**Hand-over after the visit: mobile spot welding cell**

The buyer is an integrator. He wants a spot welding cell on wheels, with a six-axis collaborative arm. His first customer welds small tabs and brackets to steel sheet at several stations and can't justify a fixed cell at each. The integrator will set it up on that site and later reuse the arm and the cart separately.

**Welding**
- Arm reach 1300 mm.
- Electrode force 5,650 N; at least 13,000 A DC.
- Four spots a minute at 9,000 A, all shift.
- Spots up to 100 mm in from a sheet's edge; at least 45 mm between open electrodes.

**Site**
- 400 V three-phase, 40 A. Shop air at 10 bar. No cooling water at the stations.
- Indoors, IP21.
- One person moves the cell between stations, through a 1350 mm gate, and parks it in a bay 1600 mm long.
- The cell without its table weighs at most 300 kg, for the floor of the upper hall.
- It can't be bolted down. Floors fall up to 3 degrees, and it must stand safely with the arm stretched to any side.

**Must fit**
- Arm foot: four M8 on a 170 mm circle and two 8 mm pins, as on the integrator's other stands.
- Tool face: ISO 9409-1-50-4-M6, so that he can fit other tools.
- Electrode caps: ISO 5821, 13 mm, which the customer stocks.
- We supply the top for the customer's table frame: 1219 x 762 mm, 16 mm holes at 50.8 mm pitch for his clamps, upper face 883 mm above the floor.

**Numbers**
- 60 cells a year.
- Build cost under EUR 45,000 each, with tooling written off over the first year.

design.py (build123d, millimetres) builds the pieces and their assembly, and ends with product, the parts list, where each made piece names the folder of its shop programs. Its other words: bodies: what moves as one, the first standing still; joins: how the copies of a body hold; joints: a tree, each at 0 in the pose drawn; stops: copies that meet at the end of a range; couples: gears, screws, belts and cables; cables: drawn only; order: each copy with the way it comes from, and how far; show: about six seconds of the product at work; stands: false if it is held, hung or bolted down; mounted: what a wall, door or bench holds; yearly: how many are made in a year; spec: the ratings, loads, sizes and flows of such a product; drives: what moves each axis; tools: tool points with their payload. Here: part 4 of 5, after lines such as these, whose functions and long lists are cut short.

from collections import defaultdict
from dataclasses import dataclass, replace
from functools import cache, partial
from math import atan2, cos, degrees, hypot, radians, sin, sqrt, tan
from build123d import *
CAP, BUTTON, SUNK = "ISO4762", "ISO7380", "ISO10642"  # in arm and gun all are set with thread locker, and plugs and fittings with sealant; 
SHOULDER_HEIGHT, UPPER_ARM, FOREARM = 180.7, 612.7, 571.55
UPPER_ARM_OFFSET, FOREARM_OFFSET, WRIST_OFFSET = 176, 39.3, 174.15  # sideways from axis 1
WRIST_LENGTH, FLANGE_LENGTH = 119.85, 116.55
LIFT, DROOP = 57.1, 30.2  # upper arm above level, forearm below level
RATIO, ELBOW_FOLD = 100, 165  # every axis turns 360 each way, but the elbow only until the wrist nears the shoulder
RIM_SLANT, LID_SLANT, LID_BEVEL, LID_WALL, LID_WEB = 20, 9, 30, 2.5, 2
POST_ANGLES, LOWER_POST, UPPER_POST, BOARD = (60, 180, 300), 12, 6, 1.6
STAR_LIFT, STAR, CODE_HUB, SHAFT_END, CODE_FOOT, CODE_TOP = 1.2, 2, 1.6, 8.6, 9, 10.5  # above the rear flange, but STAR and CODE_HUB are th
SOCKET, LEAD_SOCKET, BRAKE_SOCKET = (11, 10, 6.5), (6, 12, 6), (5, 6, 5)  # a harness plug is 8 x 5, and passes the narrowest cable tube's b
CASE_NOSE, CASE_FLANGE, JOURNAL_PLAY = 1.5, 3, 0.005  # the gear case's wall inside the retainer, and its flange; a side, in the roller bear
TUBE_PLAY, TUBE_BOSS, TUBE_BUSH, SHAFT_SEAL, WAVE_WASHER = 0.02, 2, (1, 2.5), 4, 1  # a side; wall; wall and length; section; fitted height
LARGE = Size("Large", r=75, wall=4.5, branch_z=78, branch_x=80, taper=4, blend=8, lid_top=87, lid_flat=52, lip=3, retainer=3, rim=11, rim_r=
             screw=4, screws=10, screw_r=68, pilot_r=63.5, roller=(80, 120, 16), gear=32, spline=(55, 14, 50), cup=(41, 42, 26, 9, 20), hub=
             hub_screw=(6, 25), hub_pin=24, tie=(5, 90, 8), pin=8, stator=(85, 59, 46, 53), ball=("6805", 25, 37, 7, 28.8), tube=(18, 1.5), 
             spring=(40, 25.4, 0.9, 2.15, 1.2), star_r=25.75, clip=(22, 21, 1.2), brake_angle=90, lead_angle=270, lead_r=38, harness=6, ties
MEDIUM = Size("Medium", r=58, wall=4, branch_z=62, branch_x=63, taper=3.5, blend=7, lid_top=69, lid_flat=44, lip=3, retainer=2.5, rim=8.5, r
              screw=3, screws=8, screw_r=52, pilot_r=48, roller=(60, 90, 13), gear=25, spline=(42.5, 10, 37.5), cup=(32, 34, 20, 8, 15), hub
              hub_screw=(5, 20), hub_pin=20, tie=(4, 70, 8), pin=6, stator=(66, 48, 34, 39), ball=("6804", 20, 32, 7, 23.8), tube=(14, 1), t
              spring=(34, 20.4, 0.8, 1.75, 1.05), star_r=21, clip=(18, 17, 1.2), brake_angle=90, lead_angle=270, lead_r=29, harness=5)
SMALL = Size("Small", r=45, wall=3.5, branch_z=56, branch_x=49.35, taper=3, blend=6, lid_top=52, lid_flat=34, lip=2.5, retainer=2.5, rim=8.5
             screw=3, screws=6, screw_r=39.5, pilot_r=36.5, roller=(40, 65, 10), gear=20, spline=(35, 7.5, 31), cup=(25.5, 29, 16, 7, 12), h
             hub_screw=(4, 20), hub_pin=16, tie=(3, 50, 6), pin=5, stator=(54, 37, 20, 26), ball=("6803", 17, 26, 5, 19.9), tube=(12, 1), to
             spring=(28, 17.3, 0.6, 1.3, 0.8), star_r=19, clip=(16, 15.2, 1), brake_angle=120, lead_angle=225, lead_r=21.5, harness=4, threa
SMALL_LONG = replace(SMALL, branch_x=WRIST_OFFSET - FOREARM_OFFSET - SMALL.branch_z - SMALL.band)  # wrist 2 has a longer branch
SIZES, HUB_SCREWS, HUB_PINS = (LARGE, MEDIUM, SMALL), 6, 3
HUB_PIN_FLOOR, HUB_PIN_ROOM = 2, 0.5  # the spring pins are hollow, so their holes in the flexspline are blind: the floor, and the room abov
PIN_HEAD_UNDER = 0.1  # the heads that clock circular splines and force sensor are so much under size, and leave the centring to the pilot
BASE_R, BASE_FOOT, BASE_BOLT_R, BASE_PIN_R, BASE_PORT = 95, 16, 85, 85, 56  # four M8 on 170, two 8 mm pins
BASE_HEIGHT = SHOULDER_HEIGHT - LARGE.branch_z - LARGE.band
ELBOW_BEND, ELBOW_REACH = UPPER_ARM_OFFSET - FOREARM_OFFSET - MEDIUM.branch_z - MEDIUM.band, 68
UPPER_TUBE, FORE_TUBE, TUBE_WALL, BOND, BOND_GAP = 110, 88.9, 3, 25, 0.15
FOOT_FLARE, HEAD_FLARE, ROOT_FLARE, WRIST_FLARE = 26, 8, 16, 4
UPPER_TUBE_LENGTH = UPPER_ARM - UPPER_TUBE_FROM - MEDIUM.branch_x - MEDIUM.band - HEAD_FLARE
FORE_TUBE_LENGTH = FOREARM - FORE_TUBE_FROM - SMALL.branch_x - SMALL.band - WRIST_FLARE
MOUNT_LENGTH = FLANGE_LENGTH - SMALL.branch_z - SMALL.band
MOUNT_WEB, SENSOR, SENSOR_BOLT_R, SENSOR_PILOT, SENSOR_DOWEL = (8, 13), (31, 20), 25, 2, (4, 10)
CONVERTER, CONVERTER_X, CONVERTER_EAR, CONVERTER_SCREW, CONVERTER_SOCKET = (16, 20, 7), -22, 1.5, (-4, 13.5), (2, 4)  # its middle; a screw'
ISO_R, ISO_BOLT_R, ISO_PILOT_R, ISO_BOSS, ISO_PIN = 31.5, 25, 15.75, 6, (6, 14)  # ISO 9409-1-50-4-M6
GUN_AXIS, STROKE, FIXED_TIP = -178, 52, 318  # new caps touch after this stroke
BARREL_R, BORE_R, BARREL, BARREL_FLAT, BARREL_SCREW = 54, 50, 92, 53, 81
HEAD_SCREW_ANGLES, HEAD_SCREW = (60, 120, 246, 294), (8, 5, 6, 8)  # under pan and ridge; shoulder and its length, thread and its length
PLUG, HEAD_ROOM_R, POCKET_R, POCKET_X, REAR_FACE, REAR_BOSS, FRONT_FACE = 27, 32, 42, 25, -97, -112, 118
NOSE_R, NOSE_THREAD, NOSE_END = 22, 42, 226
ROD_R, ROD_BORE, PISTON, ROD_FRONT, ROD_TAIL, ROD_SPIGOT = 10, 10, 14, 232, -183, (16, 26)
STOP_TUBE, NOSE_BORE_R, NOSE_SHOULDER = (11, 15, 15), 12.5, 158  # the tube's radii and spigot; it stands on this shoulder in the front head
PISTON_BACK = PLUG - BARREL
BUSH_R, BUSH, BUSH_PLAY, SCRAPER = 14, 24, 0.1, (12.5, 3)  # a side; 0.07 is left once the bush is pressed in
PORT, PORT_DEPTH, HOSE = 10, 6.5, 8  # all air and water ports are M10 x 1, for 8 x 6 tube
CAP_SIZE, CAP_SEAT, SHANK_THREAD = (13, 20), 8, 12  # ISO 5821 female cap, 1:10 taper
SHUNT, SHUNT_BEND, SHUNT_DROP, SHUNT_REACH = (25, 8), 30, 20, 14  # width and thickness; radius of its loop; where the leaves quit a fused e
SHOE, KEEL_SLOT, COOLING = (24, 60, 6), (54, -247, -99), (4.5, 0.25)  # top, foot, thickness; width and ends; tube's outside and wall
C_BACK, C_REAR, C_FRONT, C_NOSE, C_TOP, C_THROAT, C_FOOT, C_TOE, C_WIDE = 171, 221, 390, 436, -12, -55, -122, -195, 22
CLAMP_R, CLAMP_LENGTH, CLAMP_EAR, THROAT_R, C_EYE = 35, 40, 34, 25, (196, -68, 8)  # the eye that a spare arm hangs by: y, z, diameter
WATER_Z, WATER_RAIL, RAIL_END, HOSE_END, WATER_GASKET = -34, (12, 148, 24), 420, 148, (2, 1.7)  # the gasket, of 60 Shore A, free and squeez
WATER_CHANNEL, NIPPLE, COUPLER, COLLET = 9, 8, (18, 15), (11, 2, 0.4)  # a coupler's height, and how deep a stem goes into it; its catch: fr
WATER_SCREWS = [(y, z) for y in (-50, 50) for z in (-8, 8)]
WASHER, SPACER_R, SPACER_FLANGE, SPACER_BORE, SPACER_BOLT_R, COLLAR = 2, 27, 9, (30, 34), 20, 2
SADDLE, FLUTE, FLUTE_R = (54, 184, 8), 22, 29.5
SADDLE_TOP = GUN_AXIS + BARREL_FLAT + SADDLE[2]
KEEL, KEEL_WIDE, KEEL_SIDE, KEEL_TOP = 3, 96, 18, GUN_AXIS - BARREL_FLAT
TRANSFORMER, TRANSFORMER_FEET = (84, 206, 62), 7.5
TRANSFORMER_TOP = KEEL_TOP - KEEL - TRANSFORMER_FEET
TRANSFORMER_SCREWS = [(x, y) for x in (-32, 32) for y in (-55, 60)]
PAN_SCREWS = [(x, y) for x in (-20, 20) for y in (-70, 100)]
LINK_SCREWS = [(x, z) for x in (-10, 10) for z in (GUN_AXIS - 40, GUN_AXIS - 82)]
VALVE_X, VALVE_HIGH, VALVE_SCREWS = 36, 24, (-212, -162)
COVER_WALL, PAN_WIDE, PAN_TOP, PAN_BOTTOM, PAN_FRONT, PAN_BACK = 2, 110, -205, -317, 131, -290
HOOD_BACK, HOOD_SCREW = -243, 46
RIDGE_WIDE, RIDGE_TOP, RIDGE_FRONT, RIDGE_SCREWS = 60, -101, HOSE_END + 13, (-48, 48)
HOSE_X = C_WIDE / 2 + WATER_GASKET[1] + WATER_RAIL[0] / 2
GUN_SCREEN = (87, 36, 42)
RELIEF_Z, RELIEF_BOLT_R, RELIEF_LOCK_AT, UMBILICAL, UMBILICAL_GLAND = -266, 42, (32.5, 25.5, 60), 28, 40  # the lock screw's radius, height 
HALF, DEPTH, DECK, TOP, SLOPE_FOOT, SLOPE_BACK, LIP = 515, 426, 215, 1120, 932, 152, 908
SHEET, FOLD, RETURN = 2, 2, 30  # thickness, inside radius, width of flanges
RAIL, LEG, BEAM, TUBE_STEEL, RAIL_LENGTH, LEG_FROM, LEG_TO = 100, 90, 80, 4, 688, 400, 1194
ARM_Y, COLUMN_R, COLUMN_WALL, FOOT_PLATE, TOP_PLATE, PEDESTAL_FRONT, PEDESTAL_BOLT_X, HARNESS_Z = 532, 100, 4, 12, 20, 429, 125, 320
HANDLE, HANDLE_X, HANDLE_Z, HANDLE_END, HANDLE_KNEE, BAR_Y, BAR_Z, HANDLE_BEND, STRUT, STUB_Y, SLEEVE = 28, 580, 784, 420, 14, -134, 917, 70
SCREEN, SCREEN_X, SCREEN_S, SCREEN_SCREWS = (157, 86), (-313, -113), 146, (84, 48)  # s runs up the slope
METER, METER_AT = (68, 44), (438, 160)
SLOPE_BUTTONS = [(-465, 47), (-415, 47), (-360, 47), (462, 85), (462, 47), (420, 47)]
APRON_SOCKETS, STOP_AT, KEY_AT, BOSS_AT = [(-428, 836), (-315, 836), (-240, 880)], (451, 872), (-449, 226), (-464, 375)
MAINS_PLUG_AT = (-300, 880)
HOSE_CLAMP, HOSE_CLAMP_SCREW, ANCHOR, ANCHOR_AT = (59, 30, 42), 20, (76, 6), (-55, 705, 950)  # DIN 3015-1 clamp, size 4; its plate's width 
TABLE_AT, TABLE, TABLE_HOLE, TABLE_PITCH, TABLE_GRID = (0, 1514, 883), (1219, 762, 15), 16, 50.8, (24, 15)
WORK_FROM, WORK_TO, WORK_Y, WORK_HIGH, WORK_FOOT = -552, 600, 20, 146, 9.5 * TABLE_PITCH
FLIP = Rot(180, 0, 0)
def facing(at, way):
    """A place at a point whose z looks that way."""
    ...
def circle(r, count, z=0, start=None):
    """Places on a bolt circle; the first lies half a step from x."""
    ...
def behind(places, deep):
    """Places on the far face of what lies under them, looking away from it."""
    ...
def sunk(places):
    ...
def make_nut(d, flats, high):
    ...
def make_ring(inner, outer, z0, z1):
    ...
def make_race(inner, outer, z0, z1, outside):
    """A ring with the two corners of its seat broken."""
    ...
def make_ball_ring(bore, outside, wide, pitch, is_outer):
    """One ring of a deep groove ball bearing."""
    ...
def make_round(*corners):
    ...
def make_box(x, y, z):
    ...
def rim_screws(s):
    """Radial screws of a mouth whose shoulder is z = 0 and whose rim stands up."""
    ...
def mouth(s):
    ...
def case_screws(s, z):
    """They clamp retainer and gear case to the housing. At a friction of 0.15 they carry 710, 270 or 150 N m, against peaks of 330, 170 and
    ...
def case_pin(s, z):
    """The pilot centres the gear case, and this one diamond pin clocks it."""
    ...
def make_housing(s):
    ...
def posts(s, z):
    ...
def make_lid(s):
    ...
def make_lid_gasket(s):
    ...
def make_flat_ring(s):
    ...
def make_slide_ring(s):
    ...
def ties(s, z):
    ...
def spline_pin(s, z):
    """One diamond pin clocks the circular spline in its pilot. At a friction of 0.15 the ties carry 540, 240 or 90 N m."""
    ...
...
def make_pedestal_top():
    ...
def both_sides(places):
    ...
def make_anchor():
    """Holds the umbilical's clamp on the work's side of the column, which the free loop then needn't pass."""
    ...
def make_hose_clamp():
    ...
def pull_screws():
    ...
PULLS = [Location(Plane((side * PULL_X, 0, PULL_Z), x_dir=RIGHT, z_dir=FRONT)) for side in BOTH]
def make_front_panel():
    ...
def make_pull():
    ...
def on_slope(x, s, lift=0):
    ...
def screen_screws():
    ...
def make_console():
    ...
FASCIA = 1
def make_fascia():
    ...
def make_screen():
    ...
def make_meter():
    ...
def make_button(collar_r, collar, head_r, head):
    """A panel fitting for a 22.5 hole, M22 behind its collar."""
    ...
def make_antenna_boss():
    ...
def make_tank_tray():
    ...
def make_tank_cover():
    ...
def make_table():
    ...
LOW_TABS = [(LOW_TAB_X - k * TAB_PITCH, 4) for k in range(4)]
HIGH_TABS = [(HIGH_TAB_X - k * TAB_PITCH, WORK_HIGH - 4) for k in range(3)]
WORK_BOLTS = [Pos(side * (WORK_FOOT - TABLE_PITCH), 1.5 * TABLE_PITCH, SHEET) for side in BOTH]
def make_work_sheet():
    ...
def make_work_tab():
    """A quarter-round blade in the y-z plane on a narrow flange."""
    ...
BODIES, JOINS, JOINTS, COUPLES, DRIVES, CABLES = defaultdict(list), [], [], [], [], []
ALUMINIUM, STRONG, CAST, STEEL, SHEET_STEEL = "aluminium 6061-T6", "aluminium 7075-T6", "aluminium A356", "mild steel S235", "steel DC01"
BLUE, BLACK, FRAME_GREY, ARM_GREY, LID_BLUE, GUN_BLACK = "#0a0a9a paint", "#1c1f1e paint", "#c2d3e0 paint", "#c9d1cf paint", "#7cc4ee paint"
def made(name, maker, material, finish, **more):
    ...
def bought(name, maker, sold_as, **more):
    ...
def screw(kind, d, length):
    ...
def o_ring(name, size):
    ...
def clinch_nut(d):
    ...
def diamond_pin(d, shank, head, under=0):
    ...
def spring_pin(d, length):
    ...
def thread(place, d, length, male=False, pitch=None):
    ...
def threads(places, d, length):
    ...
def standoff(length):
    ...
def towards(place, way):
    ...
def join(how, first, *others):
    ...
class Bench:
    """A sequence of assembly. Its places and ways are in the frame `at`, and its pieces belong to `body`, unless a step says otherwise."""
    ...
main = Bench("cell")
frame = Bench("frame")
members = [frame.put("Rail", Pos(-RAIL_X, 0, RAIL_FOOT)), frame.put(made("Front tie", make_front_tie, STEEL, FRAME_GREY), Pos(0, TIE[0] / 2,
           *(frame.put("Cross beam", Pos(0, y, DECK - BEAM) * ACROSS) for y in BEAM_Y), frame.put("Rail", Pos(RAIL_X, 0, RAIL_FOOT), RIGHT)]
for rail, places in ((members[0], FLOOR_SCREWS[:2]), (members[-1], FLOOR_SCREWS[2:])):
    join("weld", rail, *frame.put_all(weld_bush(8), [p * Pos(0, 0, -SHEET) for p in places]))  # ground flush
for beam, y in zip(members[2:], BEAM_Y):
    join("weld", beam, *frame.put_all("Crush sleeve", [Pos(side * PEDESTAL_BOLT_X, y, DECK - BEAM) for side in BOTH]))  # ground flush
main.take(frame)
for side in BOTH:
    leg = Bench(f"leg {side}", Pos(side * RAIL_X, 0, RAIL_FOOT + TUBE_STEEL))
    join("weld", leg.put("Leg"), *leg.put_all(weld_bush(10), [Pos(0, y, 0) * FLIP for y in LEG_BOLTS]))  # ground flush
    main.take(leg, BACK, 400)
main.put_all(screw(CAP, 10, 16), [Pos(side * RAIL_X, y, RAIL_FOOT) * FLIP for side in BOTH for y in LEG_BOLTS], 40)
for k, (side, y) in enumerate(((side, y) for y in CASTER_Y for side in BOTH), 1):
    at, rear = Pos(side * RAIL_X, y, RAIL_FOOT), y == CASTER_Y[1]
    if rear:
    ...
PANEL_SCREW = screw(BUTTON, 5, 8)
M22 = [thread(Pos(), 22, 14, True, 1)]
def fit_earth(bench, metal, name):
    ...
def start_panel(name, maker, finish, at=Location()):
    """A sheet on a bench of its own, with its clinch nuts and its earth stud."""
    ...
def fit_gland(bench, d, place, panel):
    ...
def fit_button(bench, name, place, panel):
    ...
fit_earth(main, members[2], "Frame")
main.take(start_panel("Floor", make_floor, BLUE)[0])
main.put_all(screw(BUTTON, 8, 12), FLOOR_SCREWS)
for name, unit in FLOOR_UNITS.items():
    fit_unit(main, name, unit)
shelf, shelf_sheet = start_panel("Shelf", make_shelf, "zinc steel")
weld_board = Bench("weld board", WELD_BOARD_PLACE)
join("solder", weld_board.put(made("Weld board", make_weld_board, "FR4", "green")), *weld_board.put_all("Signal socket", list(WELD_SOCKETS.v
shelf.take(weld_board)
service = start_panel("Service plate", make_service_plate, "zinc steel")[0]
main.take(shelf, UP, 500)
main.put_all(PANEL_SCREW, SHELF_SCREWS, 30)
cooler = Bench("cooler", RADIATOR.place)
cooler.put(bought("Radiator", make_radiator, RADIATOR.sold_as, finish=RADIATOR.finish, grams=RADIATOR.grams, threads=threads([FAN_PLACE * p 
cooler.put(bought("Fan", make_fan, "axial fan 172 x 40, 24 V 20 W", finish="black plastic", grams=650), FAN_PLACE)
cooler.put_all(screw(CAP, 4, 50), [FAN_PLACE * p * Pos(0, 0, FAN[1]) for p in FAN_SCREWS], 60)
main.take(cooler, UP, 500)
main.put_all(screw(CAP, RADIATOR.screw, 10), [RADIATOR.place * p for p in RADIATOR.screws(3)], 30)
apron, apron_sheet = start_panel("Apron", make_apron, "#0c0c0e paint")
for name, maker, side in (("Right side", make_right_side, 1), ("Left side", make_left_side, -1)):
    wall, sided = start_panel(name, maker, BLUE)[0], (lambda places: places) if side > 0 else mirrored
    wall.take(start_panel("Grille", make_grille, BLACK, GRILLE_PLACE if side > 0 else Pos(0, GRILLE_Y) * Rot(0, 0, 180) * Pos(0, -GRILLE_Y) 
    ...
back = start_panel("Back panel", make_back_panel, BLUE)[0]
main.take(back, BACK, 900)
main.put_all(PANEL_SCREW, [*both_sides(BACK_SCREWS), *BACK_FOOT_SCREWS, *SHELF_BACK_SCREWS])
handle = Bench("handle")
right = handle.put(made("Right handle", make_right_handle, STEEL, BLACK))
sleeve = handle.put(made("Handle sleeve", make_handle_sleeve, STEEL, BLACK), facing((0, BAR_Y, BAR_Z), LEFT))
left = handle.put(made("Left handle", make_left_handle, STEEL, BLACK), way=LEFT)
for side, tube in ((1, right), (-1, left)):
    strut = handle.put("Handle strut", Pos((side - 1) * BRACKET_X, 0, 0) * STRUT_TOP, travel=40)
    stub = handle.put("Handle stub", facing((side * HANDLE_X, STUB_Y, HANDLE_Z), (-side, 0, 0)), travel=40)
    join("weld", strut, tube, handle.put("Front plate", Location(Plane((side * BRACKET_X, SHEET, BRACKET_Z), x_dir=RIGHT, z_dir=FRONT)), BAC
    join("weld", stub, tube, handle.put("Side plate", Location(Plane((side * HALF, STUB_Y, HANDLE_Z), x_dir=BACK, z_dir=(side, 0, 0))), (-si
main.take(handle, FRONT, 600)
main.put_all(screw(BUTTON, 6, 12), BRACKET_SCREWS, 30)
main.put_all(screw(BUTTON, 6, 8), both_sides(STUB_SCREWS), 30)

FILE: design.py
for tube, plug in zip((left, right), main.put_all("Handle plug", [facing((side * HANDLE_X, HANDLE_END, HANDLE_Z), BACK) for side in BOTH])):
    join("press", tube, plug)

console, console_sheet = start_panel("Console", make_console, "#222625 paint")
bought("Touchscreen", make_screen, "7 inch touchscreen 24 V 6 W", finish="#3c4248 plastic", grams=480, threads=threads([p * Pos(0, 0, -SHEET) for p in screen_screws()], 2.5, 9))
for x in SCREEN_X:
    console.put("Touchscreen", on_slope(x, SCREEN_S), list(-SLOPE_PLANE.z_dir), 60)
    console.put_all(screw(SUNK, 2.5, 8), sunk([on_slope(x, SCREEN_S) * p for p in screen_screws()]))
join("glue", console_sheet, console.put(made("Fascia", make_fascia, "PC", "#050507 plastic"), way=list(SLOPE_PLANE.z_dir)))  # self-adhesive overlay
bought("Push button", partial(make_button, 13.5, 3, 9, 3), "push button 22 mm, 24 V 2 A", finish="#3a3d40 plastic", grams=35, threads=M22)
for x, s in SLOPE_BUTTONS:
    fit_button(console, "Push button", on_slope(x, s, FASCIA), SHEET + FASCIA)
join("snap", console_sheet, console.put(bought("Panel meter", make_meter, "clip-in panel meter 24 V 1 W", finish="#8f9cc0 plastic", grams=45), on_slope(*METER_AT, FASCIA)))
fit_button(console, bought("Start button", partial(make_button, 30, 2, 12, 5), "push button 22 mm with 60 mm legend ring, 24 V 2 A", finish="#d8d820 plastic", grams=45, threads=M22), Pos(*KEY_AT, TOP), SHEET)
fit_button(console, bought("Antenna", partial(make_button, 14, 6, 7, 60), "panel antenna 2.4 GHz, M22", finish="black plastic", grams=50, threads=M22), Pos(*BOSS_AT, TOP), SHEET)
boss = Bench("boss", Pos(*BOSS_AT, TOP))
boss_shell = boss.put(made("Antenna boss", make_antenna_boss, "PA12", GUN_BLACK))
bought("Insert M3", partial(make_ring, 1.5, 2, -6, 0), "INSERT M3x6")
join("press", boss_shell, *boss.put_all("Insert M3", [p * FLIP for p in circle(30, 3, 0, 0)], 20))
console.take(boss)
console.put_all(screw(BUTTON, 3, 8), BOSS_SCREWS)
main.take(console)
main.put_all(PANEL_SCREW, [*CONSOLE_SCREWS, *both_sides(LIP_SCREWS)], 30)

door = start_panel("Front panel", make_front_panel, BLUE)[0]
door.put_all(bought("Recessed pull", make_pull, "recessed pull 95 x 42 with brass inserts M3", material="ABS", finish="black plastic", threads=threads([p * FLIP for p in pull_screws()], 3, 4.5)), PULLS)
door.put_all(screw(BUTTON, 3, 6), [pull * p * Pos(0, 0, -SHEET) * FLIP for pull in PULLS for p in pull_screws()])
main.steps += [{"group": door.name, "steps": door.steps}, {"put": ["@" + door.name], "path": [[0, -12, 0], [0, 0, -20], [0, -300, 0]]}]
main.put_all(PANEL_SCREW, [*PANEL_FOOT_SCREWS, *PANEL_TOP_SCREWS])
main.put_all(bought("Panel screw", partial(make_round, (0, -10), (3, -10, -0.6), (3, 0), (9, 0), (9, 6, 1), (0, 6)), "knurled panel screw M6 x 10", material="steel", finish="blackened steel", threads=[thread(Pos(), 6, 10, True)]), LATCHES)

main.take(start_panel("Tank tray", make_tank_tray, BLUE)[0], UP, 1000)
tank = Bench("tank", TANK.place)
tank.put(bought("Coolant tank", make_tank, TANK.sold_as, finish=TANK.finish, grams=TANK.grams, threads=[thread(TANK_PORT, 27, 16, pitch=2), thread(PROBE_PORT, 12, 14, pitch=1.5)]))
tank.put(bought("Coolant probe", partial(make_round, (0, -24), (3, -24, 2), (3, -10), (6, -10), (6, 0), (9.5, 0), (9.5, 7), (6, 7), (6, 20, 1), (0, 20)), "coolant temperature probe NTC 10k, M12 x 1.5 with gasket and plug",
                finish="brass", grams=30, threads=[thread(Pos(), 12, 10, True, 1.5)]), PROBE_PORT)
main.take(tank, UP, 450)
main.put_all(screw(CAP, TANK.screw, 10), [TANK.place * p for p in TANK.screws(3)], 400)
main.put(bought("Sight glass", partial(make_round, (0, -14), (13.5, -14), (13.5, 0), (22, 0), (22, 6, 2), (13, 6), (12, 3), (0, 3)), "coolant sight glass M27 x 2 with gasket", finish="steel", grams=45,
                threads=[thread(Pos(), 27, 14, True, 2)]), TANK.place * TANK_PORT)
main.put(made("Tank cover", make_tank_cover, SHEET_STEEL, "#0a0ac4 paint"), travel=250)
main.put_all(PANEL_SCREW, BOX_SCREWS)

pedestal = Bench("pedestal", Pos(0, ARM_Y, DECK))
foot = pedestal.put(made("Pedestal foot", make_pedestal_foot, STEEL, BLACK))
column = pedestal.put(made("Column", make_column, STEEL, BLACK), Pos(0, 0, FOOT_PLATE))
head = pedestal.put(made("Pedestal top", make_pedestal_top, STEEL, BLACK), Pos(0, 0, TOP - DECK))
join("weld", column, foot, head, pedestal.put(made("Umbilical anchor", make_anchor, STEEL, BLACK), pedestal.at.inverse() * ANCHOR_SEAT, BACK))  # MIG fillets
fit_earth(pedestal, foot, "Pedestal")
main.take(pedestal, BACK, 900)
main.put_all(screw(CAP, 12, 110), PEDESTAL_BOLTS, 150)
main.put_all("Lock nut M12", behind(PEDESTAL_BOLTS, FOOT_PLATE + BEAM), 40)
main.put(bought("Umbilical clamp", make_hose_clamp, f"split hose clamp DIN 3015-1, size 4, for {UMBILICAL} mm, with rounded mouths and cover plate", finish="black plastic", grams=70), ANCHOR_SEAT)
main.put_all(screw(CAP, 6, 50), [ANCHOR_SEAT * p * Pos(0, 0, HOSE_CLAMP[2]) for p in HOSE_CLAMP_HOLES])

bought("Mains plug", partial(make_round, (0, 0), (20, 0, 3), (24, 40), (42, 70, 10), (42, 150), (48, 150), (48, 185), (35, 185), (35, 240), (0, 240)), "three-phase plug IEC 60309, 400 V 63 A, with cord grip", finish="#c0202c plastic", grams=750)
main.put("Mains plug", facing((*MAINS_PLUG_AT, 48), BACK), UP)

# ---------------------------------------------------------------- the arm's frames
ARM = Pos(0, ARM_Y, TOP)
UPPER_WAY, FORE_WAY = Vector(0, cos(radians(LIFT)), sin(radians(LIFT))), Vector(0, cos(radians(DROOP)), -sin(radians(DROOP)))
SHOULDER_AT = ARM.position + Vector(-UPPER_ARM_OFFSET, 0, SHOULDER_HEIGHT)
ELBOW_AT = SHOULDER_AT + UPPER_WAY * UPPER_ARM
FOREARM_AT = ELBOW_AT + Vector(UPPER_ARM_OFFSET - FOREARM_OFFSET, 0, 0)
WRIST_1_AT = FOREARM_AT + FORE_WAY * FOREARM
WRIST_2_AT = WRIST_1_AT + Vector(FOREARM_OFFSET - WRIST_OFFSET, 0, 0)
WRIST_3_AT = WRIST_2_AT + Vector(0, -WRIST_LENGTH, 0)
GUN = Pos(WRIST_3_AT + Vector(0, 0, -FLANGE_LENGTH))


def housing_frame(s, crossing, branch, lid):
    return Location(Plane(Vector(crossing) - Vector(lid) * s.branch_z, x_dir=branch, z_dir=lid))


BASE_JOINT = housing_frame(LARGE, ARM.position + Vector(0, 0, SHOULDER_HEIGHT), LEFT, UP)
SHOULDER_JOINT = housing_frame(LARGE, SHOULDER_AT, UPPER_WAY, LEFT)
ELBOW_JOINT = housing_frame(MEDIUM, ELBOW_AT, -UPPER_WAY, LEFT)
WRIST_1_JOINT = housing_frame(SMALL, WRIST_1_AT, -FORE_WAY, RIGHT)
WRIST_2_JOINT = housing_frame(SMALL, WRIST_2_AT, RIGHT, BACK)
WRIST_3_JOINT = housing_frame(SMALL, WRIST_3_AT, BACK, UP)
ELBOW = Location(Plane(FOREARM_AT + Vector(-ELBOW_BEND, 0, 0), x_dir=FORE_WAY, z_dir=LEFT))
MOUNT = GUN * Pos(0, 0, MOUNT_LENGTH)

# The steady torque asks 15.6, 15.3 or 15.2 kPa of the air gap, which a shut, uncooled motor gives for long.
MOTORS = {"Large": (3.8, 22, 1230, 880, 700), "Medium": (1.8, 16, 590, 420, 300), "Small": (0.62, 6, 240, 280, 120)}  # steady N m, peak A; grams of motor, gear, roller bearing
GEAR_LIMIT, GEAR_EFFICIENCY = {32: 281, 25: 140, 20: 64}, 0.78  # N m that a gear of each size bears on average; as a repeated peak it bears 433, 204 or 107

for s in SIZES:
    n, (torque, amps, motor_grams, gear_grams, roller_grams) = s.name, MOTORS[s.name]
    made(f"{n} housing", partial(make_housing, s), CAST, ARM_GREY)
    made(f"{n} lid", partial(make_lid, s), "PA12", LID_BLUE)
    made(f"{n} lid gasket", partial(make_lid_gasket, s), "foam", "black rubber")  # closed-cell EPDM
    made(f"{n} flat ring", partial(make_flat_ring, s), "rubber NBR", "black rubber")
    made(f"{n} slide ring", partial(make_slide_ring, s), "PTFE", "white plastic")
    made(f"{n} gear case", partial(make_gear_case, s), STRONG, "aluminium")
    made(f"{n} retainer", partial(make_retainer, s), "steel C45", "blackened steel")
    made(f"{n} output flange", partial(make_output_flange, s), STRONG, "aluminium")
    made(f"{n} output hub", partial(make_output_hub, s), STRONG, "aluminium")
    made(f"{n} cable tube", partial(make_cable_tube, s), "stainless steel 304", "steel")
    made(f"{n} motor case", partial(make_motor_case, s), ALUMINIUM, "aluminium")
    made(f"{n} rear flange", partial(make_rear_flange, s), ALUMINIUM, "aluminium")
    made(f"{n} rotor shaft", partial(make_rotor_shaft, s), "alloy steel 42CrMo4", "steel")
    made(f"{n} brake star", partial(make_brake_star, s), "spring steel", "steel")
    made(f"{n} brake washer", partial(make_brake_washer, s), "phosphor bronze", "bronze")
    made(f"{n} drive board", partial(make_drive_board, s), "FR4", "green")
    gear, roller = f"strain wave reducer, cup type, size {s.gear}, {RATIO}:1", "crossed roller bearing {} x {} x {}, sealed".format(*s.roller)
    motor, middle = f"frameless servo motor {s.stator[0]} x {s.stator[2]}, 48 V, {torque} N m, {amps} A peak", (s.roller[0] + s.roller[1]) / 4
    bought(f"{n} circular spline", partial(make_circular_spline, s), gear, finish="steel", grams=0.5 * gear_grams)
    bought(f"{n} flexspline", partial(make_flexspline, s), gear, finish="steel", grams=0.2 * gear_grams, threads=threads(hub_screws(s, s.cup_foot + s.cup[3]), s.hub_screw[0], s.cup[3]))
    bought(f"{n} wave generator", partial(make_wave_generator, s), gear, finish="steel", grams=0.3 * gear_grams)
    bought(f"{n} roller outer ring", partial(make_race, middle + 0.05, s.roller[1] / 2, -s.lip, s.roller_top, True), roller, finish="steel", grams=0.55 * roller_grams)
    bought(f"{n} roller inner ring", partial(make_race, s.roller[0] / 2, middle, -s.lip, s.roller_top, False), roller, finish="steel", grams=0.45 * roller_grams)
    bought(f"{n} stator", partial(make_stator, s), motor, finish="copper", grams=0.65 * motor_grams)
    bought(f"{n} rotor", partial(make_rotor, s), motor, finish="blackened steel", grams=0.35 * motor_grams)
    bought(f"Bearing {s.ball[0]} inner ring", partial(make_ball_ring, *s.ball[1:], False), f"BEARING {s.ball[0]}")
    bought(f"Bearing {s.ball[0]} outer ring", partial(make_ball_ring, *s.ball[1:], True), f"BEARING {s.ball[0]}")
    bought(f"{n} disc spring", partial(make_disc_spring, s), "disc spring {} x {} x {}, {} free, pressed to {}".format(*s.spring), material="spring steel", finish="blackened steel")
    bought(f"{n} circlip", partial(make_circlip, s), f"circlip DIN 471 {s.clip[0]} x {s.clip[2]}", material="spring steel", finish="blackened steel", flexible=True)
    bought(f"{n} motor code ring", partial(make_motor_code_ring, s), f"magnetic encoder ring on a hub, {s.clip[0]} bore", material="steel", finish="blackened steel")
    bought(f"{n} wave washer", partial(make_ring, s.ball[2] / 2 - 2.2, s.ball[2] / 2 - 0.2, -WAVE_WASHER, 0), f"wave washer for a {s.ball[2]} bearing seat, 2.5 free, pressed to {WAVE_WASHER} with 60 N",
           material="spring steel", finish="blackened steel", grams=1)
    bought(f"{n} shaft seal", partial(make_shaft_seal, s), f"rotary lip seal {s.tube[0]} x {s.tube[0] + 2 * SHAFT_SEAL} x {SHAFT_SEAL}", material="rubber FKM", finish="black rubber")
    bought(f"{n} tube bush", partial(make_race, s.tube[0] / 2, s.tube[0] / 2 + TUBE_BUSH[0], BOARD - TUBE_BUSH[1], BOARD, False),
           f"dry plain bearing {s.tube[0]} x {s.tube[0] + 2 * TUBE_BUSH[0]} x {TUBE_BUSH[1]}", material="PA6", finish="white plastic")
    bought(f"{n} output code ring", partial(make_ring, s.tube[0] / 2, s.code_r, CODE_FOOT, CODE_TOP), f"absolute magnetic encoder ring, {s.tube[0]} bore", material="steel", finish="blackened steel")
made("Long wrist housing", partial(make_housing, SMALL_LONG), CAST, ARM_GREY)
SOLENOID_NAME = "brake solenoid 48 V 2 W with sprung 4 mm pin, drawn pulled in"
bought("Brake solenoid", make_solenoid, SOLENOID_NAME, finish="zinc steel", grams=7)
bought("Brake pin", partial(make_round, (0, -9.5), (1.98, -9.5), (1.98, 0.8, -0.3), (0, 0.8)), SOLENOID_NAME, finish="steel", grams=1)
bought("Harness socket", partial(make_socket, *SOCKET), "keyed board socket for an 8 x 5 plug, 2 power pins 30 A and 2 bus pins", finish="yellow plastic", grams=2)
bought("Motor socket", partial(make_socket, *LEAD_SOCKET), "keyed board socket, 3 pins 30 A", finish="yellow plastic", grams=2)
bought("Brake socket", partial(make_socket, *BRAKE_SOCKET), "keyed board socket, 2 pins 2 A", finish="white plastic", grams=1)
bought("Encoder head", partial(make_box, 4, 4, LOWER_POST - CODE_TOP - 0.5), "magnetic encoder read head 3.3 V, SPI", finish="black plastic", grams=0.1)
AXES = {}


def build_joint(name, s, at, receiver, link, output_link, housing=None):
    """Builds one joint without its lid. `receiver` is the mouth that its output flange goes into."""
    n, rotor_body = s.name, f"{name} rotor"
    out = at.inverse() * receiver * Pos(0, 0, s.band)
    ball = lambda bench, z, way: bench.step([bench.copy(f"Bearing {s.ball[0]} inner ring", Pos(0, 0, z), rotor_body), bench.copy(f"Bearing {s.ball[0]} outer ring", Pos(0, 0, z), link)], way)

    spindle = Bench(f"{name} spindle", at, rotor_body)
    shaft = spindle.put(f"{n} rotor shaft")
    rotor = spindle.put(f"{n} rotor")
    balls = ball(spindle, s.front_ball, DOWN), ball(spindle, s.rear_ball, UP)
    join("glue", shaft, rotor)
    join("press", shaft, balls[0][0], balls[1][0])

    motor = Bench(f"{name} motor", at, link)
    can = motor.put(f"{n} motor case")
    stator = motor.put(f"{n} stator")
    join("glue", can, stator)
    motor.put(f"{n} wave washer", Pos(0, 0, s.front_ball))
    motor.take(spindle)
    join("glue", motor.put(f"{n} rear flange"), balls[1][1])  # retaining compound
    generator = motor.put(f"{n} wave generator", way=DOWN, body=rotor_body)
    join("press", generator, motor.put(f"{n} shaft seal", Pos(0, 0, s.spline_foot), DOWN, body=rotor_body))
    motor.put(f"{n} brake washer", Pos(0, 0, s.top), body=rotor_body)
    star = motor.put(f"{n} brake star", Pos(0, 0, s.top + STAR_LIFT), body=f"{name} brake star")
    spring = motor.put(f"{n} disc spring", Pos(0, 0, s.top), body=rotor_body)
    join("glue", shaft, motor.put(f"{n} motor code ring", Pos(0, 0, s.top), body=rotor_body))  # retaining compound
    join("snap", shaft, motor.put(f"{n} circlip", Pos(0, 0, s.top + s.clip_z), body=rotor_body))
    join("press", shaft, generator)

    board = Bench(f"{name} board", at * Pos(0, 0, s.board_z), link)
    plate, sockets = board.put(f"{n} drive board"), board_sockets(s)
    join("solder", plate, *board.put_all("Harness socket", [sockets["tube"], sockets["branch"]], 20), board.put("Motor socket", sockets["motor"]), board.put("Brake socket", sockets["brake"]),
         *board.put_all("Encoder head", [sockets["motor_head"], sockets["output_head"]], 20))
    join("glue", plate, board.put(f"{n} tube bush"))

    # The cartridge is finished, wired and tested before it goes into its housing. Its grease is shut in by the sealed roller bearing, the shaft seal,
    # the contact seals (2RS) of the rotor's bearings, the floors of the flexspline's pin holes, and flange sealant on both faces of the circular spline.
    cartridge = Bench(f"{name} cartridge", at, link)
    case = cartridge.put(f"{n} gear case")
    join("press", case, *cartridge.put_all(diamond_pin(s.tie[0], s.pin, s.pin, PIN_HEAD_UNDER), spline_pin(s, s.spline_foot)))
    cartridge.step([cartridge.copy(f"{n} roller outer ring"), cartridge.copy(f"{n} roller inner ring", body=output_link)], DOWN)
    hub = cartridge.put(f"{n} output hub", out, body=output_link)
    tube = cartridge.put(f"{n} cable tube", out, body=output_link)
    join("glue", hub, tube)  # retaining compound
    flexspline = cartridge.put(f"{n} flexspline", out, body=output_link)
    cartridge.put(f"{n} circular spline")
    cartridge.take(motor)
    cartridge.put_all(screw(CAP, *s.tie[:2]), ties(s, s.top), 120)
    pin = solenoid_place(s) * facing((0, 0, STAR_LIFT + STAR / 2 + 0.5), LEFT)
    brake = cartridge.step([cartridge.copy("Brake solenoid", solenoid_place(s)), cartridge.copy("Brake pin", pin, f"{name} brake pin")])
    cartridge.put_all(screw(CAP, 2.5, 6), [solenoid_place(s) * p for p in solenoid_screws(1.5)])
    cartridge.put_all(standoff(LOWER_POST), posts(s, s.top))
    join("glue", tube, cartridge.put(f"{n} output code ring", Pos(0, 0, s.top), body=output_link))
    cartridge.take(board)
    cartridge.put_all(standoff(UPPER_POST), posts(s, s.board_z + BOARD))

    output = Bench(f"{name} output", at * out, output_link)
    output.put(f"{n} output flange")
    output.put(f"{n} slide ring", Pos(0, 0, s.rim - s.band))

    joint = Bench(name, at, link)
    join("press", joint.put(housing or f"{n} housing"), *joint.put_all(diamond_pin(s.tie[0], s.pin, CASE_FLANGE - 0.5), [p * FLIP for p in case_pin(s, s.case_seat)]))
    joint.take(cartridge, DOWN)
    joint.put(f"{n} retainer", way=DOWN)
    joint.put_all(screw(CAP, s.screw, 4 * s.screw), [p * FLIP for p in case_screws(s, s.head_seat)])
    joint.take(output, DOWN)
    join("press", hub, *joint.put_all(spring_pin(s.hub_screw[0], s.hub_pin), [out * p * FLIP for p in hub_pins(s, s.pin_floor - HUB_PIN_ROOM)], body=output_link))
    joint.put_all(screw(CAP, *s.hub_screw), [out * p * FLIP for p in hub_screws(s, s.recess_z)], body=output_link)

    AXES[name] = dict(s=s, at=at, link=link, output_link=output_link, by=[stator, rotor], gear=[generator, flexspline], clutch=[spring, star], brake=brake, pin=at * pin)
    return joint


def close_lid(bench, name):
    s, at, link = (AXES[name][k] for k in ("s", "at", "link"))
    local, way = bench.at.inverse() * at, towards(bench.at.inverse() * at, UP)
    bench.put(f"{s.name} lid gasket", local, way, body=link)
    bench.put(f"{s.name} lid", local, way, body=link)
    seats = [local * p for p in posts(s, s.board_z + BOARD + UPPER_POST + LID_WEB)]
    bench.put_all(bought("Sealing washer", partial(make_ring, 1.6, 3.5, 0, 0.5), "NYLON M3"), seats, body=link)
    bench.put_all(screw(BUTTON, 3, 6), [p * Pos(0, 0, 0.5) for p in seats], body=link)


def mate(s, receiver, body):
    """Radial screws round a mouth, and the flat ring stretched over them."""
    main.put_all(screw(SUNK, s.screw, 10 if s is LARGE else 8), sunk([receiver * p for p in rim_screws(s)]), 25, body)
    main.put(f"{s.name} flat ring", receiver, body=body, in_place="opened")


def build_tube(body, start, ends, tube):
    """A link's tube with a flange bonded into each end; `ends` are the flanges' names and the mouths that they go into."""
    bench = Bench(body, body=body)
    copy = bench.put(tube, start)
    for flange, receiver in ends:
        join("glue", copy, bench.put(flange, receiver, towards(receiver, DOWN)))  # structural epoxy, cured in a jig that pins both flanges by their screw holes
    return bench


# ---------------------------------------------------------------- the arm, from the base out
bought("Dowel pin 8x18", partial(make_round, (0, 0), (4, 0, -0.6), (4, 18, -0.6), (0, 18)), "ISO2338 8x18")
join("press", head, *main.put_all("Dowel pin 8x18", [ARM * p for p in base_pins(-10)]))
main.put(made("Arm base", make_base, ALUMINIUM, "#d3d9d8 paint"), ARM)
main.put_all(screw(CAP, 8, 30), [ARM * p for p in base_bolts(BASE_FOOT)])
main.put(bought("Base connector", make_base_connector, "angled metal circular connector M16, plugged: 48 V 20 A (40 A peak), bus and earth", finish="black paint", grams=90, threads=[thread(Pos(), 16, 9, True, 1.5)]),
         ARM * Location(Plane(BASE_PORT_PLACE.position, x_dir=FRONT, z_dir=LEFT)))
main.put("Earth lug", ARM * BASE_EARTH, travel=20)
main.put(screw(BUTTON, 6, 12), ARM * BASE_EARTH * Pos(0, 0, 1), travel=20)
BASE_MOUTH = ARM * Pos(0, 0, BASE_HEIGHT)
main.take(build_joint("base", LARGE, BASE_JOINT, BASE_MOUTH, "shoulder", "cart"))
mate(LARGE, BASE_MOUTH, "cart")
main.take(build_joint("shoulder", LARGE, SHOULDER_JOINT, BASE_JOINT * mouth(LARGE), "upper arm", "shoulder"))
mate(LARGE, BASE_JOINT * mouth(LARGE), "shoulder")

made("Upper arm tube", partial(make_arm_tube, UPPER_TUBE, UPPER_TUBE_LENGTH), ALUMINIUM, "#d3d9d8 paint")
made("Upper arm foot", partial(make_tube_flange, LARGE, UPPER_TUBE, FOOT_FLARE), ALUMINIUM, "#d3d9d8 paint")
made("Upper arm head", partial(make_tube_flange, MEDIUM, UPPER_TUBE, HEAD_FLARE), ALUMINIUM, "#d3d9d8 paint")
UPPER_MOUTHS = SHOULDER_JOINT * mouth(LARGE), ELBOW_JOINT * mouth(MEDIUM)
main.take(build_tube("upper arm", UPPER_MOUTHS[0] * Pos(0, 0, LARGE.band + FOOT_FLARE), zip(("Upper arm foot", "Upper arm head"), UPPER_MOUTHS), "Upper arm tube"), UPPER_WAY)
mate(LARGE, UPPER_MOUTHS[0], "upper arm")
main.take(build_joint("elbow", MEDIUM, ELBOW_JOINT, ELBOW, "upper arm", "forearm"), LEFT)
mate(MEDIUM, UPPER_MOUTHS[1], "upper arm")
main.put(made("Elbow", make_elbow, CAST, ARM_GREY), ELBOW, RIGHT, body="forearm")
mate(MEDIUM, ELBOW, "forearm")

made("Forearm tube", partial(make_arm_tube, FORE_TUBE, FORE_TUBE_LENGTH), ALUMINIUM, "#d3d9d8 paint")
made("Forearm root", partial(make_tube_flange, MEDIUM, FORE_TUBE, ROOT_FLARE), ALUMINIUM, "#d3d9d8 paint")
made("Forearm end", partial(make_tube_flange, SMALL, FORE_TUBE, WRIST_FLARE), ALUMINIUM, "#d3d9d8 paint")
FORE_MOUTHS = ELBOW * ELBOW_MOUTHS[1], WRIST_1_JOINT * mouth(SMALL)
main.take(build_tube("forearm", FORE_MOUTHS[0] * Pos(0, 0, MEDIUM.band + ROOT_FLARE), zip(("Forearm root", "Forearm end"), FORE_MOUTHS), "Forearm tube"), FORE_WAY)
mate(MEDIUM, FORE_MOUTHS[0], "forearm")
WRIST_MOUTHS = WRIST_2_JOINT * mouth(SMALL_LONG), WRIST_3_JOINT * mouth(SMALL)
main.take(build_joint("wrist 1", SMALL, WRIST_1_JOINT, WRIST_MOUTHS[0], "forearm", "wrist link 1"), LEFT)
mate(SMALL, FORE_MOUTHS[1], "forearm")
main.take(build_joint("wrist 2", SMALL, WRIST_2_JOINT, WRIST_MOUTHS[1], "wrist link 1", "wrist link 2", "Long wrist housing"), LEFT)
mate(SMALL, WRIST_MOUTHS[0], "wrist link 1")
main.take(build_joint("wrist 3", SMALL, WRIST_3_JOINT, MOUNT, "wrist link 2", "gun"), LEFT, 200)
mate(SMALL, WRIST_MOUTHS[1], "wrist link 2")

mount = Bench("tool mount", MOUNT, "gun")
SENSOR_PIN = diamond_pin(SENSOR_DOWEL[0], SENSOR_DOWEL[1] / 2, SENSOR_DOWEL[1] / 2, PIN_HEAD_UNDER)
join("press", mount.put(made("Tool mount", make_tool_mount, ALUMINIUM, "#d3d9d8 paint")), *mount.put_all(SENSOR_PIN, [p * FLIP for p in sensor_pin(-MOUNT_WEB[1])]))
sensor_z = -MOUNT_WEB[1] - SENSOR[1]
mount.put(bought("Force sensor", make_force_sensor, "six-axis force and torque sensor 62 x 20, 24 V 1 W", finish="steel", grams=130,
                 threads=threads(circle(SENSOR_BOLT_R, 4, SENSOR[1]), 5, 8.5) + threads([p * FLIP for p in circle(SENSOR_BOLT_R, 4, 0, 22.5)], 4, 7.5)), Pos(0, 0, sensor_z), DOWN)
mount.put_all(screw(CAP, 5, 12), circle(SENSOR_BOLT_R, 4, -MOUNT_WEB[0]))
mount.put(bought("Tool converter", make_converter, "potted DC/DC converter, 36 to 60 V in, 24 V 2.5 A out, short-circuit proof, with two keyed sockets that pass the bus on",
                 finish="black plastic", grams=7), CONVERTER_PLACE)
mount.put_all(screw(CAP, 2.5, 6), [CONVERTER_PLACE * p for p in converter_screws(CONVERTER_EAR)])
tool_flange = Bench("tool flange", GUN, "gun")
join("press", tool_flange.put(made("Tool flange", make_tool_flange, STRONG, "aluminium")), *tool_flange.put_all(SENSOR_PIN, sensor_pin(FLANGE_THICK)))
mount.take(tool_flange, DOWN)
mount.put_all(screw(CAP, 4, 12), [p * FLIP for p in circle(SENSOR_BOLT_R, 4, 7 - MOUNT_LENGTH, 22.5)])
mount.put(bought("Tool socket", partial(make_round, (0, -4.5), (4, -4.5), (4, 0), (6.8, 0), (6.8, 4, 0.5), (5, 4), (5, 11, 1), (0, 11)), "panel socket M8, 8 pins, 24 V 2 A, with cap",
                 finish="blackened steel", grams=8, threads=[thread(Pos(), 8, 4.5, True, 1)]), TOOL_SOCKET)
main.take(mount, DOWN, 100)
mate(SMALL, MOUNT, "gun")
for name in AXES:
    close_lid(main, name)

# ---------------------------------------------------------------- gun
hanger = Bench("hanger", GUN, "gun")
spacer = hanger.put(made("Gun spacer", make_gun_spacer, ALUMINIUM, BLACK))
bought("Ceramic dowel", partial(make_round, (0, 0), (ISO_PIN[0] / 2, 0, -0.6), (ISO_PIN[0] / 2, ISO_PIN[1], -0.6), (0, ISO_PIN[1])), "insulating dowel pin {} h6 x {}, zirconia".format(*ISO_PIN),
       material="ceramic", finish="white plastic", grams=2.4)
join("glue", spacer, hanger.put("Ceramic dowel", Pos(0, ISO_BOLT_R, 5.5 - ISO_PIN[1])))  # retaining compound; clocks the gun in the flange's pin hole
hanger.put(made("Flange insulator", make_flange_insulator, "phenolic laminate", "#1a1d1d plastic"))
FLANGE_SCREWS = [p * FLIP for p in circle(ISO_BOLT_R, 4, -WASHER - SPACER_FLANGE)]
hanger.put_all(bought("Insulating bush", partial(make_round, (3.1, -SPACER_FLANGE + 0.3), (4, -SPACER_FLANGE + 0.3), (4, 0), (6, 0), (6, COLLAR), (3.1, COLLAR)), "insulating shoulder bush M6, glass epoxy G10",
                      material="glass epoxy", finish="black plastic", grams=0.6), FLANGE_SCREWS, 130)
main.take(hanger, DOWN, 100)
gun = Bench("gun", GUN, "gun")
gun.steps = main.steps
gun.put_all(bought("Washer M6", partial(make_ring, 3.2, 6, 0, 1.6), "ISO7089 M6"), [p * Pos(0, 0, COLLAR) for p in FLANGE_SCREWS], 140)
gun.put_all(screw(CAP, 6, 25), [p * Pos(0, 0, COLLAR + 1.6) for p in FLANGE_SCREWS], 140)  # 8 N m
gun.put(made("Saddle", make_saddle, ALUMINIUM, BLACK), Pos(0, 0, SADDLE_TOP), DOWN)
gun.put_all(screw(SUNK, 6, 20), sunk([p * FLIP for p in circle(SPACER_BOLT_R, 4, SADDLE_TOP - SADDLE[2], 0)]))

LINE = GUN * GUN_LINE
FINE = lambda z, d, length, male: thread(Pos(0, 0, z), d, length, male, 1.5)
ram = Bench("ram", LINE, "ram")
PORT_THREAD = [thread(Pos(), PORT, 6, True, 1)]
rod = ram.put(made("Electrode rod", make_electrode_rod, "copper", "copper", threads=[FINE(ROD_FRONT, SHANK_THREAD, 15, False)]))
disc = Bench("piston", LINE * Pos(0, 0, PISTON_BACK), "ram")
piston = disc.put(made("Piston", make_piston, "phenolic laminate", "#6b4a2a plastic"))
for name, size in (("Rod seal", ROD_SEAL), ("Piston seal", PISTON_SEAL)):
    disc.put(o_ring(name, size), Pos(0, 0, PISTON / 2), in_place="opened")
made("Ring half", make_ring_half, STEEL, "zinc steel")
for way, angle in ((RIGHT, 0), (LEFT, 180)):
    ram.put("Ring half", Pos(0, 0, PISTON_BACK + PISTON) * Rot(0, 0, angle), way, 30)
ram.take(disc, DOWN)
ram.put(made("Piston cap", make_piston_cap, ALUMINIUM, "aluminium"), Pos(0, 0, PISTON_BACK + PISTON), travel=320)
ram.put_all(screw(CAP, 5, 16), piston_screws(PISTON_FRONT))
made("Rod bush", make_rod_bush, "acetal (POM)", "white plastic")
bought("Push fitting", make_push_fitting, "push-in fitting M10 x 1 for 8 mm tube", material="brass", finish="nickel", threads=PORT_THREAD)
bought("Elbow fitting", make_elbow_fitting, "swivelling push-in elbow M10 x 1 for 8 mm tube", material="brass", finish="nickel", threads=PORT_THREAD, grams=16)
cylinder, heads = Bench("cylinder", LINE, "gun"), []
for name, maker, bush_at, side, more in (("Rear head", make_rear_head, REAR_BOSS + BUSH, -1, {}), ("Front head", make_front_head, NOSE_END, 1, {"threads": [FINE(NOSE_END, NOSE_THREAD, 12, True)]})):
    bench = Bench(name.lower(), LINE, "gun")
    gland = Bench(f"{name.lower()} bush", LINE * Pos(0, 0, bush_at), "gun")
    join("press", bench.put(made(name, maker, STRONG, "aluminium", **more)), gland.put("Rod bush"))
    gland.put(o_ring("Rod seal", ROD_SEAL), Pos(0, 0, -2.6), in_place="opened")
    gland.put(o_ring("Bush seal", BUSH_SEAL), Pos(0, 0, -10), in_place="opened")
    bench.take(gland)
    bench.put(o_ring("Head seal", HEAD_SEAL), Pos(0, 0, side * (BARREL - PLUG + sum(HEAD_GROOVE) / 2)), in_place="opened")
    bench.put(*(("Elbow fitting", REAR_PORT) if side < 0 else ("Push fitting", FRONT_PORT)))
    heads.append(bench)
join("press", "Front head-1", heads[1].put(made("Stop tube", make_stop_tube, "acetal (POM)", "white plastic"), Pos(0, 0, NOSE_SHOULDER), DOWN, 120))
barrel = cylinder.put(made("Barrel", make_barrel, ALUMINIUM, "#1616c8 paint"))
cylinder.take(heads[0], DOWN)
cylinder.take(ram, UP, 400)
cylinder.take(heads[1], UP)
bought("Head screw", make_head_screw, "low-head shoulder screw, shoulder {} x {}, M{} x {}".format(*HEAD_SCREW), material="steel", finish="blackened steel",
       threads=[thread(Pos(0, 0, -HEAD_SCREW[1]), *HEAD_SCREW[2:], True)])
cylinder.put_all("Head screw", [p for side in BOTH for p in head_screws(side * BARREL_SCREW, BARREL_R)], 30)
cylinder.put(o_ring("Spigot seal", SPIGOT_SEAL), Pos(0, 0, SPIGOT_GROOVE), body="ram", in_place="opened")
terminal = Bench("terminal", LINE * Pos(0, 0, ROD_TAIL), "ram")
block_copy = terminal.put(made("Rod terminal", make_rod_terminal, "copper", "copper"))
join("solder", block_copy, terminal.put(made("Cooling tube", partial(make_cooling_tube, COOLING_TUBE), "brass C260", "brass"), Pos(0, 0, -ROD_TAIL)))
terminal.put(made("Guide shoe", make_guide_shoe, "PA12", "white plastic"), way=BACK, travel=60)
terminal.put_all(screw(BUTTON, 4, 12), [p * Pos(0, 0, SHOE[2]) for p in SHOE_SCREWS])

bought("Shunt lug", make_shunt_lug, "fused and angled end of a laminated copper shunt {} x {}, leaves 0.1".format(*SHUNT), material="copper", finish="copper")
terminal.put("Shunt lug", Location(Plane(SHUNT_STUD.position, x_dir=LEFT, z_dir=DOWN)))
terminal.put(screw(CAP, 8, 20), SHUNT_STUD * Pos(0, 0, SHUNT[1]))
terminal.put_all("Elbow fitting", TERMINAL_PORTS)
body = Bench("gun body", GUN, "gun")
body.take(cylinder)
body.take(terminal, DOWN, 500)
body.put(screw(CAP, 5, 25), GUN_LINE * Pos(0, 0, ROD_TAIL) * TERMINAL_SCREW, body="ram")
join("clamp", block_copy, rod)
keel = Bench("keel", GUN, "gun")
channel = keel.put(made("Keel", make_keel, "aluminium 5052-H32", "aluminium"))
for d, places in KEEL_NUTS.items():
    join("press", channel, *keel.put_all(clinch_nut(d), places, 20))
fit_gland(keel, UMBILICAL_GLAND, KEEL_GLAND, KEEL)
for k, place in enumerate(PAN_BRACKETS, 1):
    bracket = Bench(f"pan bracket {k}", GUN * place, "gun")
    join("press", bracket.put(made("Pan bracket", make_pan_bracket, "aluminium 5052-H32", "aluminium")), bracket.put(clinch_nut(4), BRACKET_NUT, travel=20))
    keel.take(bracket, DOWN, 30)
    keel.put(screw(BUTTON, 4, 8), place * BRACKET_FOOT * Pos(0, 0, -2 * KEEL) * FLIP, travel=30)
body.take(keel, DOWN)
body.put_all(screw(BUTTON, 8, 16), [Pos(0, y, KEEL_TOP - KEEL) * FLIP for y in (-BARREL_SCREW, BARREL_SCREW)])
body.put(bought("Weld transformer", make_transformer, "10 kHz weld transformer with output diodes, 60:1, 560 V 242 A to 9.3 V 14500 A DC, water cooled, with thermal switch", finish="#b08a3c plastic", grams=4000,
                threads=threads([Pos(x, y, TRANSFORMER_TOP - TRANSFORMER[2]) * FLIP for x, y in PAN_SCREWS], 4, 10) + threads(nose_screws(TRANSFORMER[0]), 4, 10) + threads([TRANSFORMER_STUD], 8, 16)
                + threads([facing((x, FRONT_FACE, z), BACK) for x, z in LINK_SCREWS if z < KEEL_TOP], 6, 12)), way=DOWN)
body.put_all(screw(CAP, 5, 70), [Pos(x, y, TRANSFORMER_TOP - TRANSFORMER[2] + 6) * FLIP for x, y in TRANSFORMER_SCREWS])
body.put(made("Current link", make_current_link, "copper", "copper"), way=BACK, travel=20)
body.put_all(screw(BUTTON, 6, 12), [facing((x, FRONT_FACE + 5, z), BACK) for x, z in LINK_SCREWS], 20)
body.put("Shunt lug", Location(Plane(TRANSFORMER_STUD.position, x_dir=LEFT, z_dir=FRONT)), DOWN, 60)
body.put(screw(CAP, 8, 20), TRANSFORMER_STUD * Pos(0, 0, SHUNT[1]), travel=30)
body.put(bought("Air valve", make_valve, "5/2 solenoid valve G1/8, 800 l/min, 24 V 2 W, 1 to 10 bar", finish="light grey plastic", grams=130), Pos(VALVE_X, sum(VALVE_SCREWS) / 2, KEEL_TOP - KEEL), DOWN)
body.put_all(screw(CAP, 3, 30), [Pos(VALVE_X, y, KEEL_TOP - KEEL - VALVE_HIGH) * FLIP for y in VALVE_SCREWS])
gun.take(body, DOWN, 100)
gun.put_all(screw(SUNK, 8, 20), sunk([Pos(0, y, SADDLE_TOP) for y in (-BARREL_SCREW, BARREL_SCREW)]), 40)

gun.put(made("Rear pan", make_rear_pan, "PA12", GUN_BLACK), way=FRONT, travel=210)
gun.put_all(screw(BUTTON, 4, 8), PAN_SIDE_SCREWS, 30)
RELIEF = Pos(0, PAN_BACK, RELIEF_Z) * Rot(90, 0, 0)
boot = Bench("boot", GUN * RELIEF, "gun")
join("press", boot.put(made("Strain relief", make_strain_relief, "TPU", "#2c3234 plastic")), boot.put("Insert M3", RELIEF_LOCK, travel=20))
gun.take(boot, UP, 45)
gun.put_all(screw(BUTTON, 4, 16), relief_screws(PAN_BACK - 7), 30)
gun.put(screw(BUTTON, 3, 12), RELIEF * RELIEF_LOCK * Pos(0, 0, 1), travel=20)
gun.put(made("Hood", make_hood, "PA12", GUN_BLACK), path=[[0, -4, 0], [0, 0, 80]])
gun.put_all(screw(BUTTON, 4, 12), [facing((x, REAR_FACE - 4, GUN_AXIS), FRONT) for x in (-HOOD_SCREW, HOOD_SCREW)], 20)
gun.put(made("Front pan", make_front_pan, "PA12", GUN_BLACK), way=DOWN)
gun.put_all(screw(BUTTON, 4, 16), [Pos(x, y, PAN_BOTTOM + 4.5) * FLIP for x, y in PAN_SCREWS])
gun.put_all(screw(BUTTON, 4, 20), nose_screws(PAN_WIDE), 30)
gun.put(made("Rear ridge", make_rear_ridge, "PA12", GUN_BLACK), path=[[0, 0, 40], [0, -80, 0]])
pod = Bench("screen pod", GUN, "gun")
pod_shell = pod.put(made("Front ridge", make_front_ridge, "PA12", GUN_BLACK))
join("glue", pod_shell, pod.put(bought("Gun screen", partial(make_box, *GUN_SCREEN[1:], 4), "display module 1.8 inch, 24 V 1 W", finish="white plastic", grams=15), Pos(0, GUN_SCREEN[0], SCREEN_TOP - 4)))
bought("Water coupler", make_water_coupler, "self-sealing push-in coupler for an 8 mm stem, bulkhead M12 x 1", finish="#7a1024 paint", grams=22, threads=[thread(Pos(), 12, 12, True, 1)])
couplers = pod.put_all("Water coupler", COUPLERS)
pod.put_all(bought("Coupler nut", partial(make_nut, 12, 14, 4), "thin nut M12 x 1", material="brass", finish="nickel", threads=[thread(Pos(0, 0, 4), 12, 4, pitch=1)]), [p * Pos(0, 0, -4) * FLIP for p in COUPLERS])
gun.steps += [{"group": pod.name, "steps": pod.steps}, {"put": ["@screen pod"], "path": [[0, 0, 40], [0, 80, 0]]}]
gun.put_all(screw(BUTTON, 4, 16), [Pos(0, y, RIDGE_TOP - 6) for y in RIDGE_SCREWS], 30)

bow = Bench("C-arm", GUN, "C-arm")
arm = bow.put(made("C-arm", make_c_arm, STRONG, "aluminium"))  # tinned like the front head, for they carry the current back
bow.put(screw(CAP, 8, 20), CLAMP_SCREW)
bow.put_all(bought("Screw plug", make_screw_plug, "brass screw plug DIN 906 with taper thread M12 x 1.5", material="brass", finish="brass", threads=[FINE(0, 12, 10, True)]), [end * Pos(0, 0, -sunk_by) for end, sunk_by in WATERWAYS])
join("glue", arm, bow.put(made("Fixed cooling tube", partial(make_cooling_tube, FIXED_COOLING_TUBE), "brass C260", "brass"), GUN_LINE, FRONT, 40))  # retaining compound
made("Water gasket", make_water_gasket, "rubber EPDM", "black rubber")
made("Water rail", make_water_rail, ALUMINIUM, "aluminium")
bought("Water elbow", make_water_elbow, "extended push-in stem elbow for 8 mm tube", finish="nickel", grams=24)
bought("Hose nipple", make_hose_nipple, "push-in fitting M8 x 1 for 8 mm tube", material="brass", finish="nickel", threads=[thread(Pos(), NIPPLE, 6, True, 1)])
for side in BOTH:
    seat = Location(Plane((side * C_WIDE / 2, WATER_RAIL_Y, WATER_Z), x_dir=(0, 0, -side), z_dir=(side, 0, 0)))
    bow.put("Water gasket", seat)
    bow.put("Water rail", seat * Pos(0, 0, WATER_GASKET[1]))
    bow.put_all(screw(SUNK, 3, 20), sunk([seat * Pos(z, y, WATER_GASKET[1] + WATER_RAIL[0]) for y, z in WATER_SCREWS]))
    bow.put("Hose nipple", facing((side * HOSE_X, RAIL_END - WATER_RAIL[1], WATER_Z), FRONT))
SHANK_THREADS = [FINE(-3, SHANK_THREAD, 9, True)]
bought("Electrode cap", make_electrode_cap, "electrode cap ISO 5821 F0 13 x 20, CuCrZr", material="copper", finish="copper")
fixed_shank = bow.put(made("Fixed shank", partial(make_shank, FIXED_SHANK), "copper", "copper", threads=SHANK_THREADS), FIXED_SEAT, travel=70)
nose = Bench("nose nut", LINE, "gun")
nut = nose.put(made("Nose nut", make_nose_nut, STRONG, "aluminium", threads=[FINE(14, NOSE_THREAD, 14, False)]), Pos(0, 0, C_BACK + CLAMP_LENGTH + 0.1))
bought("Rod scraper", partial(make_round, (ROD_R + 1, 0), (SCRAPER[0] + 0.1, 0, -0.3), (SCRAPER[0] + 0.1, SCRAPER[1]), (ROD_R - 0.1, SCRAPER[1]), (ROD_R - 0.1, SCRAPER[1] - 0.6)), "press-in rod scraper 20 x 25 x 3, for weld spatter",
       material="rubber FKM", finish="black rubber")
join("press", nut, nose.put("Rod scraper", Pos(0, 0, NOSE_END + 2)))
gun.steps += [{"group": bow.name, "steps": bow.steps}, {"put": ["@C-arm"], "path": [[0, 90, 0], [200, 0, 0]]}]
gun.steps += [{"group": nose.name, "steps": nose.steps}, {"put": ["@nose nut"], "path": [[0, 46, 0], [100, 0, 0]]}]
for coupler, side in zip(couplers, BOTH):
    join("snap", coupler, gun.put("Water elbow", Location(Plane((side * HOSE_X, HOSE_END, WATER_Z), x_dir=DOWN, z_dir=BACK)), UP, 25))  # the coupler's collet drops into the stem's groove
moving_shank = gun.put(made("Moving shank", partial(make_shank, MOVING_SHANK), "copper", "copper", threads=SHANK_THREADS), GUN_LINE * Pos(0, 0, ROD_FRONT), body="ram", path=[[0, 36, 0], [100, 0, 0]])
moving_cap = gun.put("Electrode cap", GUN_LINE * Pos(0, 0, ROD_FRONT + MOVING_SHANK), body="ram", path=[[0, 15, 0], [100, 0, 0]])
fixed_cap = gun.put("Electrode cap", FIXED_SEAT * Pos(0, 0, FIXED_SHANK), body="C-arm", path=[[0, -15, 0], [100, 0, 0]])
join("press", moving_shank, moving_cap)  # both caps are knocked onto their tapers, and twisted off when worn
join("press", fixed_shank, fixed_cap)

# ---------------------------------------------------------------- table and work
work = Bench("work", Pos(*TABLE_AT), "table")
sheet = work.put(made("Work sheet", make_work_sheet, SHEET_STEEL, "#6b837d paint"))
made("Work tab", make_work_tab, SHEET_STEEL, "#c3cdc7 paint")
tabs = [Pos(x, WORK_Y, z) for x, z in LOW_TABS] + [Pos(x, WORK_Y, z) * Rot(0, 180, 0) for x, z in HIGH_TABS]
join("weld", sheet, *(work.put("Work tab", p, FRONT) for p in tabs), work.put("Work tab", Pos(WORK_TO - 25, WORK_Y + SHEET, WORK_HIGH - 20) * FLIP, BACK))  # spot welds
table = Bench("table", Pos(*TABLE_AT), "table")
table_plate = table.put(made("Table plate", make_table, ALUMINIUM, "#dde3f6 paint"))
table.take(work)
table.put_all(screw(CAP, 12, 30), WORK_BOLTS)
table.put_all(bought("Washer M12", partial(make_ring, 6.5, 12, 0, 2.5), "ISO7089 M12"), [p * Pos(0, 0, -SHEET - TABLE[2]) * FLIP for p in WORK_BOLTS])
table.put_all("Nut M12", [p * Pos(0, 0, -SHEET - TABLE[2] - 2.5) * FLIP for p in WORK_BOLTS])
main.take(table, BACK)
BODIES["cart"] += BODIES.pop("table")
